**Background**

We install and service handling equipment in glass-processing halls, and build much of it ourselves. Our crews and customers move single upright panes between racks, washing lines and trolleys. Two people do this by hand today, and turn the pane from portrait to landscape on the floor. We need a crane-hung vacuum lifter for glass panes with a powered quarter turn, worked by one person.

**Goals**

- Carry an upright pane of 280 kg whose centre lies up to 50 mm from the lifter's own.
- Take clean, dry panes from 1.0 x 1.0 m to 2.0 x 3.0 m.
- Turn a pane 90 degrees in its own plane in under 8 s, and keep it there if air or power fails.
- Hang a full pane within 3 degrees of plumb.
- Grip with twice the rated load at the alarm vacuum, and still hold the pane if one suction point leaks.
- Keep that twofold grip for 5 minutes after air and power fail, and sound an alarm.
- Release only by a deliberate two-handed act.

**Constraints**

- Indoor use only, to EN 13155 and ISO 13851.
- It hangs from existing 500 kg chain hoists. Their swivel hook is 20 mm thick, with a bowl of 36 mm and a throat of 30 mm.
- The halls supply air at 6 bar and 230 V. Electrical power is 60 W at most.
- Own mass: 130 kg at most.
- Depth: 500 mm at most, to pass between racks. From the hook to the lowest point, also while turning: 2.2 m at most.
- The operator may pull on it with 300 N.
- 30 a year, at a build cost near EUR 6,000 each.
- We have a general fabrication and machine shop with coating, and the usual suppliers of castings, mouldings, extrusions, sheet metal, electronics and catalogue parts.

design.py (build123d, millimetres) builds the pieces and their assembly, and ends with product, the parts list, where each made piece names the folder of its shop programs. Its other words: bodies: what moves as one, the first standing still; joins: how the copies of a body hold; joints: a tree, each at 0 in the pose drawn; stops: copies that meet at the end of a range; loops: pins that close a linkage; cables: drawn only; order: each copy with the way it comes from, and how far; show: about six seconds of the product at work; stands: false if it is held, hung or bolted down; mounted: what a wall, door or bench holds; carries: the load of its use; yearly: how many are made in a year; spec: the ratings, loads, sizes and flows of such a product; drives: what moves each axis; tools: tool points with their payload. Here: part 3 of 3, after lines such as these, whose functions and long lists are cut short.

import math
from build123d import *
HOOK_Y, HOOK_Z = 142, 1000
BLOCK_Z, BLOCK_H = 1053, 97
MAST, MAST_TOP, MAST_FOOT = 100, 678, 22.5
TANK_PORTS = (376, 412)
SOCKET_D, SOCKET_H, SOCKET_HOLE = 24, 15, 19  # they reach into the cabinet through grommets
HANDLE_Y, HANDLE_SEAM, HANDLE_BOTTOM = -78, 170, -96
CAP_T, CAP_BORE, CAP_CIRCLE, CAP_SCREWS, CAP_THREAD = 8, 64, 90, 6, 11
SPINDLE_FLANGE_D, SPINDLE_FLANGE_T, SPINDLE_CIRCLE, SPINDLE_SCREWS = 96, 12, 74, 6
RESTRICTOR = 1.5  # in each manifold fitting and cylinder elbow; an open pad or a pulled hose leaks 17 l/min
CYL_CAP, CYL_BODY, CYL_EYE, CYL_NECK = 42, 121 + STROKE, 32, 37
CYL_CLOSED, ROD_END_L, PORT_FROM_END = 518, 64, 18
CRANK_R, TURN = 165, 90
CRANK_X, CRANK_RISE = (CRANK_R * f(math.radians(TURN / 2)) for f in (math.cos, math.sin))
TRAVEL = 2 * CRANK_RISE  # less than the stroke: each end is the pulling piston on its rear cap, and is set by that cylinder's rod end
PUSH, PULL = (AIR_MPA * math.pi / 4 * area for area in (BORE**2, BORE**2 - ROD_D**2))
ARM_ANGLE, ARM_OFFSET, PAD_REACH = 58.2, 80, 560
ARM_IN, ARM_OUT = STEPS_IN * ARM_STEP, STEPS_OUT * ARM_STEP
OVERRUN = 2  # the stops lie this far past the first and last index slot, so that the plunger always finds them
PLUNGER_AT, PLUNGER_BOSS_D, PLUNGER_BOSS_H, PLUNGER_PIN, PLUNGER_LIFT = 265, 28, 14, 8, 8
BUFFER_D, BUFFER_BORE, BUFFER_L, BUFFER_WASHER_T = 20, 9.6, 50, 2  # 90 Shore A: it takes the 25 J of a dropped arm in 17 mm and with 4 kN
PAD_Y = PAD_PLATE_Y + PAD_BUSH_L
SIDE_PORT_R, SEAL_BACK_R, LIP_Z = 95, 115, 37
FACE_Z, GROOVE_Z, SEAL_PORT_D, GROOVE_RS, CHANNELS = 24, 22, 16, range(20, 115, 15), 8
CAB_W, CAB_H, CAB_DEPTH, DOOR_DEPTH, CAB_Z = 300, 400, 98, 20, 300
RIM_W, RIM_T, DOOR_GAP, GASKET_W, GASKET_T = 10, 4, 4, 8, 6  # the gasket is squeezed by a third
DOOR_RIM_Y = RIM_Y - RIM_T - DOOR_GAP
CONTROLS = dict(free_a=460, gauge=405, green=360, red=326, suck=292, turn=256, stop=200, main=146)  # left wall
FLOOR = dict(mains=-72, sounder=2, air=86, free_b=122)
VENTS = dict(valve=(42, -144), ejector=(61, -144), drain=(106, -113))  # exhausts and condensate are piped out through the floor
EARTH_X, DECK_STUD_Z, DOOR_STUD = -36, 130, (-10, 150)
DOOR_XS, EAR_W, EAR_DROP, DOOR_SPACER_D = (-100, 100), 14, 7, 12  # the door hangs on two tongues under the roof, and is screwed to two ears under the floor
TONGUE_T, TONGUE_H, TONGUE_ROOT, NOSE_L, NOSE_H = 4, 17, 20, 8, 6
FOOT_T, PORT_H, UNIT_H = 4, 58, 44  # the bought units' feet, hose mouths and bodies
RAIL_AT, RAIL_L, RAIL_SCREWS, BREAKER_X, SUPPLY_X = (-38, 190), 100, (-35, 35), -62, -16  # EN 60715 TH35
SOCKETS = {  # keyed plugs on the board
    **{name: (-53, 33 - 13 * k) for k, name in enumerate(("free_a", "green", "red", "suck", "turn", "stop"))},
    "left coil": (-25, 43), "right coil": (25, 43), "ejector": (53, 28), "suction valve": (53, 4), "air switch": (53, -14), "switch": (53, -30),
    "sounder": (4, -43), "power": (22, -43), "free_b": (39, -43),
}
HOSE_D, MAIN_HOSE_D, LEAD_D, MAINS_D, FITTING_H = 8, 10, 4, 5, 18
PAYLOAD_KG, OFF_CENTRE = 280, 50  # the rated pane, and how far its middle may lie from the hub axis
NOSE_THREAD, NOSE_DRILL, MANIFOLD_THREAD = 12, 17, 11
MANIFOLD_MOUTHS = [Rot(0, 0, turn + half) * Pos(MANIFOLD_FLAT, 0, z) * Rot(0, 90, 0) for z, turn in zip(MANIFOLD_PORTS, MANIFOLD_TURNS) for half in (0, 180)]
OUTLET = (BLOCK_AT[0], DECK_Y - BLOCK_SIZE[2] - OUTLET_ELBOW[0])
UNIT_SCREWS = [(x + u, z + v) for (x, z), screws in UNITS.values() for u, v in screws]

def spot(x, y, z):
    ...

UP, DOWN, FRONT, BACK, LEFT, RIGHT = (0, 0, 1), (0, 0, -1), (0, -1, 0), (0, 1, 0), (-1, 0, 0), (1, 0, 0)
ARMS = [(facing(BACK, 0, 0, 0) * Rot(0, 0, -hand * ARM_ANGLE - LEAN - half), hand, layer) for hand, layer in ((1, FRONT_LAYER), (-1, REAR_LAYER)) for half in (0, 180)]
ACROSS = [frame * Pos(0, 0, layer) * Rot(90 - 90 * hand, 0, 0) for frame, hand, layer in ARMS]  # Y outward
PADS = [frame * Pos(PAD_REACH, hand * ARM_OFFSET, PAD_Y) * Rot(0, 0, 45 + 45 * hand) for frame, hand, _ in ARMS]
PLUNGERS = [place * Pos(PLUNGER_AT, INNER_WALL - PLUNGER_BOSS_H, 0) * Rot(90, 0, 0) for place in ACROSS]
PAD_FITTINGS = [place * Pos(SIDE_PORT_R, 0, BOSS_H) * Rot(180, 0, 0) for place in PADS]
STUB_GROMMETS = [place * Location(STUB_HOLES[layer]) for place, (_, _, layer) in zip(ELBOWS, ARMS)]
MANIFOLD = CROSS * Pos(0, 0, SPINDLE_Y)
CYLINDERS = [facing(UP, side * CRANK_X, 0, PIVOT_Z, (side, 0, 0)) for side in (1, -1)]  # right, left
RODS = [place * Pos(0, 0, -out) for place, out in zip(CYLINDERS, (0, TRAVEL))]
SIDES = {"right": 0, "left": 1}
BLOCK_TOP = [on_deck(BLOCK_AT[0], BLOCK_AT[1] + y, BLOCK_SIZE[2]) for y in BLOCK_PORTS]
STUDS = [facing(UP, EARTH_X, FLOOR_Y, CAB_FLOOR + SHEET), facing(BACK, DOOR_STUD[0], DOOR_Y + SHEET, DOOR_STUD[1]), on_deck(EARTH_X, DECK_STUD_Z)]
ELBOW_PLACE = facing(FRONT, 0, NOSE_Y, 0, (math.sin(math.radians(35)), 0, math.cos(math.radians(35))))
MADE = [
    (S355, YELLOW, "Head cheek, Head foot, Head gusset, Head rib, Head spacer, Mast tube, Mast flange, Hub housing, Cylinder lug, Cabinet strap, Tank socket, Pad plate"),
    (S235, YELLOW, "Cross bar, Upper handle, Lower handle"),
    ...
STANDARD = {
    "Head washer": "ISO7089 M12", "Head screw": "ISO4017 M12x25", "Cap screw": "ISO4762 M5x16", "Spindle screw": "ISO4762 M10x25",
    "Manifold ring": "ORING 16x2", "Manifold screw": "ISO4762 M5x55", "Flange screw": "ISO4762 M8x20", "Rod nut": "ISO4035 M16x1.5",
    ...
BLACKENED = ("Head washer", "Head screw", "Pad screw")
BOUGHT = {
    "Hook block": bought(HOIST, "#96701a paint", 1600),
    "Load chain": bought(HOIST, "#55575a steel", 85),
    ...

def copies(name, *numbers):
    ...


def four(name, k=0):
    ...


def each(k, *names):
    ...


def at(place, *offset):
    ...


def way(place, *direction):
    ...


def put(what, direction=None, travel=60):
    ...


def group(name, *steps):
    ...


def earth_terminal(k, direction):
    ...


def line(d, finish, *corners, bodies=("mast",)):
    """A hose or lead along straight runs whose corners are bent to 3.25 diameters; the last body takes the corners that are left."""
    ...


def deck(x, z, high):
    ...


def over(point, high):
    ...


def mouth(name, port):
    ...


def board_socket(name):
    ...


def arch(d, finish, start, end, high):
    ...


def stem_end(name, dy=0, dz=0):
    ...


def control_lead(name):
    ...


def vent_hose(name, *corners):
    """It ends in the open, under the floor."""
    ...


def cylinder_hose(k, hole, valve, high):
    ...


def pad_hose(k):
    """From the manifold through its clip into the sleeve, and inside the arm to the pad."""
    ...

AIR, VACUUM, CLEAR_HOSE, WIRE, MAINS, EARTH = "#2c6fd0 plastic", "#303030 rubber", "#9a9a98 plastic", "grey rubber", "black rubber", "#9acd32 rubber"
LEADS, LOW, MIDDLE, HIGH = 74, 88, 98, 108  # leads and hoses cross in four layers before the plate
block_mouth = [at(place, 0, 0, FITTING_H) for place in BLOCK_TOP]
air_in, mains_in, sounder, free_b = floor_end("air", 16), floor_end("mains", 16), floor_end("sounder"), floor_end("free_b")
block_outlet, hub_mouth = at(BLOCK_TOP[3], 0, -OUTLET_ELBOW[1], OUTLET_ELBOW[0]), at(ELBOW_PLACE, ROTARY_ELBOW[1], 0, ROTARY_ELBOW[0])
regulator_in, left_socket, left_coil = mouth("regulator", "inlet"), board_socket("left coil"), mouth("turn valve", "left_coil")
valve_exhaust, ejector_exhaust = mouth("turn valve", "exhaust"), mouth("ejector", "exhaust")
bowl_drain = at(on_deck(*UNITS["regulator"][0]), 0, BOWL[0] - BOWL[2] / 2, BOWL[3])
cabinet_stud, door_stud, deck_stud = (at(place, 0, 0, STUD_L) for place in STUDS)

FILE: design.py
# Supplies
#   Air, 6 bar: air plug > filter regulator > ejector, and turn valve > two speed valves > four hoses, crossed so that one cylinder pushes while the other pulls.
#     The speed valves fill empty chambers slowly, and are set to 40 mm/s with the door off; if a hose bursts, the elbows' restrictors allow twice that.
#   Vacuum, one circuit, kept at -65 to -72 kPa: ejector > non-return valve > mast > suction valve > filter > sensor block > rotary elbow > spindle > manifold > pads.
#     With one pad open the ejector keeps about -40 kPa behind the restrictors: the other three hold 1.5 times the rated pane, and the alarm sounds.
#   230 V, 0.5 A: mains inlet > main switch > RCBO > power supply; earth from the inlet to the cabinet's stud, and on to door and mounting plate, whose screws bond the mast.
#   24 V, 2.5 A: power supply > relay board, fuse 2 A; 0.7 A at most is drawn.
#   9 V, 30 mA: a block battery on the board feeds sounder and red lamp for some 15 hours when the supply is gone.
# Drivers and inputs on the relay board, each reached by a lead of two to four cores with a keyed plug
#   Each plug has a series and pin count of its own; only the turn valve's two are alike, with the same pin-out.
#   Stop button > relay K1, which feeds the release buttons, and the turn switch > the turn valve's two coils (0.13 A each). Unpowered, its double check valve traps the air.
#   Suction button > set coil of the suction valve (0.17 A), which keeps its state without power.
#   Both release buttons, pressed within 0.5 s of each other (K4) and held for 2 s (K5) > its reset coil (0.17 A).
#   Pressure switch > supply of the vacuum switch, whose lead also carries its 0 V > relay K2 > green or red lamp.
#   The first green sets latching relay K3 and a release resets it: while a pane hangs, a loss of vacuum, air or power sounds the alarm.
CABLES = [
    line(HOSE_D, AIR, air_in, air_in + Vector(0, 0, 12), deck(regulator_in.X, 165, LOW), over(regulator_in, LOW), regulator_in),
    arch(HOSE_D, AIR, mouth("regulator", "ejector"), mouth("ejector", "supply"), LOW),
    arch(HOSE_D, AIR, mouth("regulator", "valve"), mouth("turn valve", "supply"), HIGH),
    cylinder_hose(0, 3, 1, LOW), cylinder_hose(1, 2, 0, MIDDLE), cylinder_hose(2, 1, 0, LOW), cylinder_hose(3, 0, 1, LOW),
    vent_hose("valve", valve_exhaust, over(valve_exhaust, MIDDLE), deck(90, 420, MIDDLE), deck(84, 300, MIDDLE), deck(52, 150, MIDDLE)),
    vent_hose("ejector", ejector_exhaust, over(ejector_exhaust, MIDDLE), deck(66, 150, MIDDLE)),
    vent_hose("drain", bowl_drain, bowl_drain + Vector(0, 0, -12)),
    arch(HOSE_D, VACUUM, mouth("ejector", "vacuum"), spot(0, -MAST / 2 - SOCKET_H - 48, TANK_PORTS[1]), LOW),
    arch(HOSE_D, VACUUM, spot(0, -MAST / 2 - SOCKET_H - FITTING_H, TANK_PORTS[0]), mouth("suction valve", "reserve"), LOW),
    arch(HOSE_D, VACUUM, mouth("suction valve", "pads"), mouth("filter", "inlet"), LOW),
    arch(HOSE_D, VACUUM, mouth("filter", "outlet"), block_mouth[0], LOW),
    line(LEAD_D, VACUUM, block_mouth[2], over(block_mouth[2], HIGH), deck(-98, CONTROLS["gauge"], HIGH), stem_end("gauge") + Vector(14, 0, 0), stem_end("gauge")),
    line(MAIN_HOSE_D, VACUUM, block_outlet, spot(*OUTLET, 55), hub_mouth + way(ELBOW_PLACE, 10, 0, 0), hub_mouth),
    *[pad_hose(k) for k in range(4)],
    line(MAINS_D, MAINS, mains_in, mains_in + Vector(0, 0, 30), stem_end("main", -4) + Vector(14, 0, 0), stem_end("main", -4)),
    line(MAINS_D, MAINS, stem_end("main", 4), stem_end("main", 4) + Vector(10, 0, 0), deck(-88, 124, 28), deck(BREAKER_X + 8, 124, 28), deck(BREAKER_X + 8, RAIL_AT[1] - 42.5, 28)),
    line(MAINS_D, MAINS, deck(BREAKER_X, RAIL_AT[1] + 42.5, 36), deck(BREAKER_X, 253, 36), deck(SUPPLY_X - 10, 253, 36), deck(SUPPLY_X - 10, RAIL_AT[1] + 45, 36)),
    line(3, EARTH, mains_in + Vector(6, 0, 0), mains_in + Vector(6, 0, 14), cabinet_stud + Vector(0, 0, 12.5), cabinet_stud),
    line(3, EARTH, cabinet_stud + Vector(0, -2.5, -2), over(cabinet_stud + Vector(0, 0, -2), 78), deck(EARTH_X, 250, 78), deck(door_stud.X, 250, 78), over(door_stud, 78), door_stud),
    line(3, EARTH, *[cabinet_stud + Vector(0, y, -2) for y in (2.5, 18)], over(deck_stud, 26), deck_stud),
    line(LEAD_D, WIRE, deck(board_socket("power").X, RAIL_AT[1] + 45, 36), over(board_socket("power"), 36), board_socket("power")),
    *[control_lead(name) for name in CONTROLS if name in SOCKETS],
    line(LEAD_D, WIRE, sounder, sounder + Vector(0, 0, 20), deck(board_socket("sounder").X, 200, 66), over(board_socket("sounder"), 66), board_socket("sounder")),
    line(LEAD_D, WIRE, free_b, free_b + Vector(0, 0, 14), deck(54, 152, 56), deck(54, 215, 56), over(board_socket("free_b"), 56), board_socket("free_b")),
    line(LEAD_D, WIRE, left_socket, over(left_socket, LEADS), deck(-82, 368, LEADS), over(left_coil, LEADS), left_coil),
    arch(LEAD_D, WIRE, board_socket("right coil"), mouth("turn valve", "right_coil"), LEADS),
    arch(LEAD_D, WIRE, board_socket("ejector"), mouth("ejector", "plug"), LEADS),
    arch(LEAD_D, WIRE, board_socket("suction valve"), mouth("suction valve", "plug"), LEADS),
    arch(LEAD_D, WIRE, board_socket("air switch"), mouth("regulator", "plug"), LEADS),
    line(LEAD_D, WIRE, board_socket("switch"), over(board_socket("switch"), LEADS), deck(20, 230, LEADS), over(block_mouth[1], LEADS), over(block_mouth[1], PORT_H)),
]

ARM_WAYS = [way(frame, 1, 0, 0) for frame, _, _ in ARMS]
OUTWARD = [way(place, 0, 1, 0) for place in ACROSS]
TUBES = copies("Front arm tube", 1, 2) + copies("Rear arm tube", 1, 2)
STUBS = copies("Long stub", 1, 2) + copies("Short stub", 1, 2)
CYLINDER_PARTS = ("Cylinder barrel", "Cylinder rear cap", "Cylinder front cap")
HOIST_PARTS = each(0, "Hook block", "Load chain", "Return chain")
WALL_DEVICES = each(0, "Vacuum gauge", "Green lamp", "Red lamp", "Turn switch", "Suction button", "Stop button", "Main switch", "Release button")
FLOOR_DEVICES = [*each(0, "Mains inlet", "Sounder", "Air plug"), "Release button-2"]
BACK_GROMMETS, FLOOR_GROMMETS = four("Cabinet grommet") + copies("Tank grommet", 1, 2), [*copies("Vent grommet", 1, 2, 3), "Outlet grommet-1"]
DECK_UNITS = each(0, "Turn valve", "Ejector", "Filter regulator", "Suction valve", "Vacuum filter")

BODIES = {
    "hoist": HOIST_PARTS,
    "mast": [
        *each(0, "Hook", "Hook pin", "Hook pin washer", "Hook pin nut", "Hook pin cotter", "Head foot", "Head rib", "Head spacer", "Mast tube", "Mast flange", "Hub housing", "Cross bar",
              "Upper handle", "Lower handle", "Outer spacer", "Bearing cap", "Rotary elbow", "Cabinet", "Cabinet rim", "Cabinet door", "Door rim", "Door gasket",
              "Outlet grommet", "Mounting plate", "Tank fitting", "Non-return valve", "Sensor block", "Block fitting", "Vacuum switch", "Gauge fitting", "Outlet elbow", "Block plug",
              "Rail", "Breaker", "Power supply", "Relay board"),
        *WALL_DEVICES, *FLOOR_DEVICES, *DECK_UNITS,
        *[f"{name}-{n + 1}" for names, count in (
            (("Head cheek", "Head gusset", "Cabinet strap", "Tank socket", "Tank grommet", "Bearing outer ring", "Cylinder pin", "Pin clip", "Block screw", "Rail screw", "Speed valve"), 2),
            (("Door tongue", "Door spacer", "Door screw"), len(DOOR_XS)),
            (("Head washer", "Head screw", "Cylinder lug", "Cabinet grommet", "Plate spacer", "Plate grommet", "Cabinet washer", "Cabinet screw", "Board post", "Board screw"), 4),
            (("Earth stud", "Earth nut", "Earth washer", "Terminal nut"), len(STUDS)), (("Vent grommet",), len(VENTS)), (("Cap screw",), CAP_SCREWS),
            (("Unit screw",), len(UNIT_SCREWS)), (("Panel nut",), len(CONTROLS) + len(FLOOR)),
        ) for name in names for n in range(count)],
    ],
    "cross": [
        *each(0, "Crank plate", "Spindle", "Inner spacer", "Spindle washer", "Spindle nut", "Manifold", "Manifold ring", "Rotary stud"), *copies("Spindle screw", *range(1, SPINDLE_SCREWS + 1)),
        *[copy for k in range(2) for copy in each(k, "Bearing inner ring", "Crank pin", "Crank washer", "Crank screw", "Manifold screw")],
        *[copy for k in range(4) for copy in each(k, "Sleeve", "End plate", "Plunger boss", "Plunger body", "Rod guide", "Sleeve grommet", "Hose clip", "Manifold fitting")],
    ],
    **{f"{side} barrel": [*each(k, *CYLINDER_PARTS, "Swivel flange"), *four("Flange screw", k), *copies("Port elbow", 2 * k + 1, 2 * k + 2)] for side, k in SIDES.items()},
    **{f"{side} rod": each(k, "Piston rod", "Rod nut", "Rod end") for side, k in SIDES.items()},
    **{f"arm {k + 1}": [*each(k, "Rod block", "Stop rod", "Block nut", "Rod buffer", "Buffer washer", "Buffer nut", "Stub grommet", "Pad plate", "Pad disc", "Pad seal", "Pad fitting", "Port screen"),
                        TUBES[k], STUBS[k], *four("Pad spacer", k), *four("Pad bush", k), *four("Pad washer", k), *four("Pad screw", k)] for k in range(4)},
    **{f"plunger {k + 1}": each(k, "Plunger knob") for k in range(4)},
}

WELDS = [  # MAG fillets; the seams of mast and cabinet are tight all round
    *[(cheek, other) for cheek in copies("Head cheek", 1, 2) for other in each(0, "Head foot", "Head rib", "Head spacer")],
    *[(f"Head gusset-{n}", other) for n in (1, 2) for other in (f"Head cheek-{n}", "Head foot-1")],
    *[("Mast tube-1", other) for other in each(0, "Mast flange", "Hub housing", "Cross bar") + copies("Cabinet strap", 1, 2) + copies("Tank socket", 1, 2) + four("Cylinder lug")],
    *[("Mast flange-1", other) for other in four("Cylinder lug") + ["Upper handle-1"]],
    ("Lower handle-1", "Cross bar-1"), ("Lower handle-1", "Upper handle-1"),
    *[(f"Sleeve-{k + 1}", other) for k in range(4) for other in each(k, "End plate", "Plunger boss", "Rod guide") + each(k ^ 1, "End plate")],
    *[(front, rear) for front in copies("Sleeve", 1, 2) for rear in copies("Sleeve", 3, 4)],
    *[("Crank plate-1", other) for other in copies("Sleeve", 1, 2) + copies("Crank pin", 1, 2)], *[each(k, "Crank pin", "Sleeve") for k in range(2)],
    *[pair for k in range(4) for pair in ((TUBES[k], STUBS[k]), (STUBS[k], f"Pad plate-{k + 1}"), (TUBES[k], f"Rod block-{k + 1}"))],
    ("Cabinet-1", "Cabinet rim-1"), *[(tongue, other) for tongue in copies("Door tongue", 1, 2) for other in each(0, "Cabinet", "Cabinet rim")],
    *[("Door rim-1", other) for other in ["Cabinet door-1", *copies("Door spacer", 1, 2)]],
    *[(f"Earth stud-{k + 1}", sheet) for k, sheet in enumerate(each(0, "Cabinet", "Cabinet door", "Mounting plate"))],  # stud welds
]
JOINS = [  # head, spindle and crank screws take threadlocker, which isn't listed
    *[[*pair, "weld"] for pair in WELDS],
    ["Bearing inner ring-1", "Spindle-1", "press"],
    ["Hook pin cotter-1", "Hook pin-1", "snap"],
    *[[grommet, "Cabinet-1", "snap"] for grommet in BACK_GROMMETS + FLOOR_GROMMETS],
    *[[grommet, "Mounting plate-1", "snap"] for grommet in four("Plate grommet")],
    *[[*pair, "snap"] for k in range(4) for pair in (each(k, "Pad seal", "Pad disc"), each(k, "Sleeve grommet", "Sleeve"), (f"Stub grommet-{k + 1}", STUBS[k]))],
    *[[*each(k, "Rod buffer", "Stop rod"), "press"] for k in range(4)],
    *[[*each(k, "Hose clip", "Sleeve"), "glue"] for k in range(4)],
    ["Door gasket-1", "Door rim-1", "glue"],
    *[[device, "Rail-1", "clamp"] for device in each(0, "Breaker", "Power supply")],
    ["Hook pin-1", "Hook-1", "rests"],
    *[[fall, "Hook block-1", "linked"] for fall in HOIST_PARTS[1:]],  # one chain runs round the sheave and up to the hoist
]

JOINTS = [
    {"name": "swivel", "type": "hinge", "on": "hoist", "moves": "mast", "at": spot(0, HOOK_Y, BLOCK_Z + 20), "axis": UP},
    {"name": "rotation", "type": "hinge", "on": "mast", "moves": "cross", "at": spot(0, 0, 0), "axis": BACK, "range": [0, TURN]},
    *[{"name": f"{side} pivot", "type": "hinge", "on": "mast", "moves": f"{side} barrel", "at": at(CYLINDERS[k]), "axis": way(CYLINDERS[k], 0, -1, 0), "range": [-0.5, 5.5]} for side, k in SIDES.items()],
    *[{"name": f"{side} stroke", "type": "slide", "on": f"{side} barrel", "moves": f"{side} rod", "at": at(CYLINDERS[k], 0, 0, -CYL_EYE - CYL_BODY), "axis": DOWN,
       "range": [-k * TRAVEL, (1 - k) * TRAVEL]} for side, k in SIDES.items()],
    *[{"name": f"plunger {k + 1}", "type": "slide", "on": "cross", "moves": f"plunger {k + 1}", "at": at(PLUNGERS[k]), "axis": -OUTWARD[k], "range": [0, PLUNGER_LIFT],
       "holds_by": each(k, "Plunger knob", "Plunger body")} for k in range(4)],
    *[{"name": f"arm {k + 1}", "type": "slide", "on": "cross", "moves": f"arm {k + 1}", "at": at(ACROSS[k], PLUNGER_AT, ARM_OFFSET, 0), "axis": ARM_WAYS[k],
       "range": [-ARM_IN - OVERRUN, ARM_OUT + OVERRUN], "after": {f"plunger {k + 1}": PLUNGER_LIFT}, "holds_by": [f"Plunger knob-{k + 1}", TUBES[k]]} for k in range(4)],
]

ORDER = [  # weldments are welded and coated first; here their pieces go in turn like the rest
    group("lifter",
          put("Mast tube-1"), put("Hub housing-1", DOWN), put(copies("Tank socket", 1, 2), FRONT), put("Mast flange-1", UP),
          *[put(f"Cylinder lug-{n}", RIGHT if n < 3 else LEFT) for n in range(1, 5)],
          put("Cross bar-1", FRONT), put(copies("Cabinet strap", 1, 2), FRONT), put("Lower handle-1", DOWN, 140), put("Upper handle-1", FRONT),
          group("cross",
                put("Crank plate-1"),
                *[step for k in range(4) for step in (
                    group(f"sleeve {k + 1}", put(f"Sleeve-{k + 1}"), put(f"Plunger boss-{k + 1}", -OUTWARD[k]), put(f"Rod guide-{k + 1}", OUTWARD[k])),
                    put(f"@sleeve {k + 1}", OUTWARD[k] if k < 2 else BACK))],
                *[put(f"End plate-{k + 1}", ARM_WAYS[k]) for k in range(4)], put(copies("Crank pin", 1, 2), FRONT),
                *[put(each(k, "Hose clip", "Sleeve grommet"), -OUTWARD[k], 30) for k in range(4)],
                put("Spindle-1", BACK, 280), put(copies("Spindle screw", *range(1, SPINDLE_SCREWS + 1)), BACK, 130), put("Manifold ring-1", BACK, 110),
                group("manifold", put("Manifold-1"), *[put(f"Manifold fitting-{k + 1}", way(MANIFOLD * MANIFOLD_MOUTHS[k], 0, 0, 1), 30) for k in range(4)]),
                put("@manifold", BACK, 110), put(copies("Manifold screw", 1, 2), BACK, 110)),
          put("@cross", BACK, 190),  # it lies face down on the bench, and the spindle guides bearings and spacers into the hub
          put(each(0, "Bearing outer ring", "Bearing inner ring"), FRONT, 150), put("Inner spacer-1", FRONT, 130), put("Outer spacer-1", FRONT, 130),
          put(each(1, "Bearing outer ring", "Bearing inner ring"), FRONT), put("Spindle washer-1", FRONT), put("Spindle nut-1", FRONT),  # tightened while the hub's mouth is open to its socket
          put("Bearing cap-1", FRONT), put(copies("Cap screw", *range(1, CAP_SCREWS + 1)), FRONT, 30), put(each(0, "Rotary stud", "Rotary elbow"), FRONT),
          *[step for side, k in SIDES.items() for step in (
              group(f"{side} cylinder", put(each(k, *CYLINDER_PARTS, "Piston rod")), put(f"Swivel flange-{k + 1}", UP), put(four("Flange screw", k), UP),
                    put(copies("Port elbow", 2 * k + 1, 2 * k + 2), way(CYLINDERS[k], -1, 0, 0)), put(f"Rod nut-{k + 1}", DOWN), put(f"Rod end-{k + 1}", DOWN)),
              {"put": [f"@{side} cylinder"], "turn": {"at": at(RODS[k], 0, 0, -CYL_CLOSED), "axis": way(CYLINDERS[k], 0, 1, 0), "angle": 14},
               "path": [[0, -24, 0], way(CYLINDERS[k], 400, 0, 0)]},
              put(f"Cylinder pin-{k + 1}", BACK, 72), put(f"Pin clip-{k + 1}", way(CYLINDERS[k], 1, 0, 0), 30),
              put(f"Crank washer-{k + 1}", FRONT, 20), put(f"Crank screw-{k + 1}", FRONT, 22))],
          *[step for k in range(4) for step in (
              group(f"arm {k + 1}", put(TUBES[k]), put(STUBS[k], BACK), put(f"Pad plate-{k + 1}", BACK), put(f"Rod block-{k + 1}", OUTWARD[k]),
                    put(f"Stub grommet-{k + 1}", way(STUB_GROMMETS[k], 0, 0, 1), 20), put(four("Pad spacer", k), BACK),
                    group(f"pad {k + 1}", put(f"Pad disc-{k + 1}"), put(f"Pad seal-{k + 1}", BACK), put(f"Pad fitting-{k + 1}", FRONT), put(f"Port screen-{k + 1}", BACK)),
                    put(f"@pad {k + 1}", BACK), put(four("Pad bush", k), FRONT, 150), put(four("Pad washer", k), FRONT, 150), put(four("Pad screw", k), FRONT, 150),
                    group(f"stop rod {k + 1}", put(f"Stop rod-{k + 1}"), put(f"Block nut-{k + 1}", ARM_WAYS[k], 40)), put(f"@stop rod {k + 1}", -ARM_WAYS[k], 700)),
              put(f"@arm {k + 1}", ARM_WAYS[k], 460),
              *[{"put": [copy], "path": [ARM_WAYS[k] * -length, OUTWARD[k] * 60, Vector(FRONT) * (20 if k < 2 else 1), OUTWARD[k] * 600]}
                for copy, length in zip(each(k, "Rod buffer", "Buffer washer", "Buffer nut"), (BUFFER_L + 20, 20, 20))],
              put(each(k, "Plunger body", "Plunger knob"), -OUTWARD[k], 32))],
          put(each(0, "Tank fitting", "Non-return valve"), FRONT),
          group("cabinet", put("Cabinet-1"), put("Cabinet rim-1", FRONT), put(copies("Door tongue", 1, 2), DOWN, 20), *earth_terminal(0, UP),
                put(BACK_GROMMETS, FRONT, 20), put(FLOOR_GROMMETS, UP, 20)),
          put("@cabinet", FRONT, 80), put(four("Plate spacer"), FRONT, 120),

          group("plate", put("Mounting plate-1"), *earth_terminal(2, FRONT), put(four("Plate grommet"), FRONT, 20),
                put(DECK_UNITS, FRONT), put(copies("Unit screw", *range(1, len(UNIT_SCREWS) + 1)), FRONT, 70), put(copies("Speed valve", 1, 2), FRONT),
                group("block", put("Sensor block-1"), put("Block plug-1", UP), put(each(0, "Vacuum switch", "Gauge fitting", "Block fitting", "Outlet elbow"), FRONT)),
                put("@block", FRONT, 70), put(copies("Block screw", 1, 2), FRONT),
                put("Rail-1", FRONT), put(copies("Rail screw", 1, 2), FRONT), put("Power supply-1", LEFT, 110), put("Breaker-1", LEFT),
                put(four("Board post"), FRONT), put("Relay board-1", FRONT), put(four("Board screw"), FRONT)),
          put("@plate", FRONT, 120), put(four("Cabinet washer"), FRONT, 110), put(four("Cabinet screw"), FRONT, 120),
          put(WALL_DEVICES, LEFT, 50), put(FLOOR_DEVICES, DOWN, 45),
          put(copies("Panel nut", *range(1, len(CONTROLS) + 1)), RIGHT, 38), put(copies("Panel nut", *range(len(CONTROLS) + 1, len(CONTROLS) + len(FLOOR) + 1)), UP, 38),
          group("door", put("Cabinet door-1"), put("Door rim-1", BACK), put(copies("Door spacer", 1, 2), BACK), *earth_terminal(1, BACK), put("Door gasket-1", BACK)),
          {"put": ["@door"], "turn": {"at": spot(0, DOOR_RIM_Y - RIM_T, CAB_Z + CAB_H / 2 - RIM_W), "axis": LEFT, "angle": 3}, "path": [[0, 0, NOSE_H + 1], [0, -60, 0]]},
          put(copies("Door screw", 1, 2), FRONT, 40),
          group("head", put("Head foot-1"), put("Head cheek-1", UP), put("Head rib-1", LEFT), put("Head spacer-1", LEFT), put("Head cheek-2", LEFT),
                put("Head gusset-1", RIGHT), put("Head gusset-2", LEFT)),
          put("@head", UP), put(four("Head washer"), UP), put(four("Head screw"), UP)),
    put("@lifter"), put(HOIST_PARTS + ["Hook-1"], UP, 100), put("Hook pin-1", RIGHT, 110), put("Hook pin washer-1", LEFT), put("Hook pin nut-1", LEFT), put("Hook pin cotter-1", BACK),
]

TORQUE = (PUSH + PULL) / 1000  # N m for each mm of lever
PANE_N = round(PAYLOAD_KG * 9.81)
VACUUM_BAR = 0.72
PASSAGES = [  # the vacuum's way through rigid pieces, which hoses join, and the bore that 60 l/min or a pad's share of it needs
    (spot(0, -MAST / 2 - SOCKET_H - 10, TANK_PORTS[0]), spot(0, -MAST / 2 - SOCKET_H - 40, TANK_PORTS[1]), 5),
    (at(BLOCK_TOP[0], 0, 0, 10), at(BLOCK_TOP[3], 0, 0, 10), 5),
    (at(ELBOW_PLACE, 0, 0, -NOSE_DRILL), at(MANIFOLD * MANIFOLD_MOUTHS[2], 0, 0, 10), RESTRICTOR),
    (at(PAD_FITTINGS[2], 0, 0, 10), at(PADS[2], SIDE_PORT_R, 0, FACE_Z - 1), RESTRICTOR),
]
product = {
    "name": "Vacuum lifter for glass panes, 280 kg, with pneumatic quarter turn",
    "yearly": 30,
    "pieces": {
        **{name: {"folder": name.lower().replace(" ", "_"), "material": material, "finish": finish} for material, finish, names in MADE for name in names.split(", ")},
        **{name: {"bought": size, **({"finish": "blackened steel"} if name in BLACKENED else {})} for name, size in STANDARD.items()},
        **BOUGHT,
    },
    "bodies": BODIES,
    "joins": JOINS,
    "joints": JOINTS,
    "loops": [{"between": [f"{side} rod", "cross"], "at": at(RODS[k], 0, 0, -CYL_CLOSED), "axis": BACK} for side, k in SIDES.items()],
    "stops": [
        *[{"joint": "rotation", "at": k * TURN, "between": each(k, "Piston rod", "Cylinder rear cap")} for k in SIDES.values()],
        *[{"joint": f"arm {k + 1}", "at": ARM_OUT + OVERRUN, "between": each(k, "Rod buffer", "Rod guide")} for k in range(4)],
        *[{"joint": f"arm {k + 1}", "at": -ARM_IN - OVERRUN, "between": [TUBES[k], *each(k ^ 1, "End plate")]} for k in range(4)],
    ],
    # The axis has no brake: the cylinders press it against either stop, and in between the trapped air holds it within some 5 degrees
    "drives": [{"joint": "rotation", "by": each(0, "Cylinder barrel", "Piston rod"), "rated": round(TORQUE * CRANK_X, -1), "peak": round(TORQUE * CRANK_R, -1), "speed": 15}],
    "tools": [{"on": "Crank plate-1", "at": spot(OFF_CENTRE, PAD_Y + FACE_Z, 0), "payload_kg": PAYLOAD_KG}],
    "cables": CABLES,
    "order": ORDER,
    "show": [
        {"move": {f"plunger {k + 1}": PLUNGER_LIFT for k in range(4)}, "seconds": 0.3},
        {"move": {f"arm {k + 1}": -ARM_IN for k in range(4)}, "seconds": 1},
        {"move": {f"plunger {k + 1}": 0 for k in range(4)}, "seconds": 0.3},
        {"move": {"swivel": 35}, "seconds": 1},
        {"move": {"rotation": TURN}, "seconds": 2},
        {"move": {"rotation": 0, "swivel": 0}, "seconds": 1.5},
    ],
    "carries": [{"on": four("Pad disc"), "newtons": PANE_N}],
    "stands": False,
    "mounted": ["Load chain-1"],
    "spec": {
        "grams": 110000,
        "volts": 230,
        "watts": 60,
        "work": [{"drive": "right stroke", "by": "fluid", "out": "rotation", "travel": 90, "newtons": PANE_N * OFF_CENTRE, "rated": round(PUSH)}],
        "loads": [{"in": "Mast tube-1", "bar": VACUUM_BAR}, {"on": "Lower handle-1", "newtons": 300, "way": FRONT, "at": spot(0, HANDLE_Y, HANDLE_BOTTOM)}],
        "flows": [{"of": "air", "bar": VACUUM_BAR, "in": inlet, "out": outlet, "bore": bore} for inlet, outlet, bore in PASSAGES],
    },
}
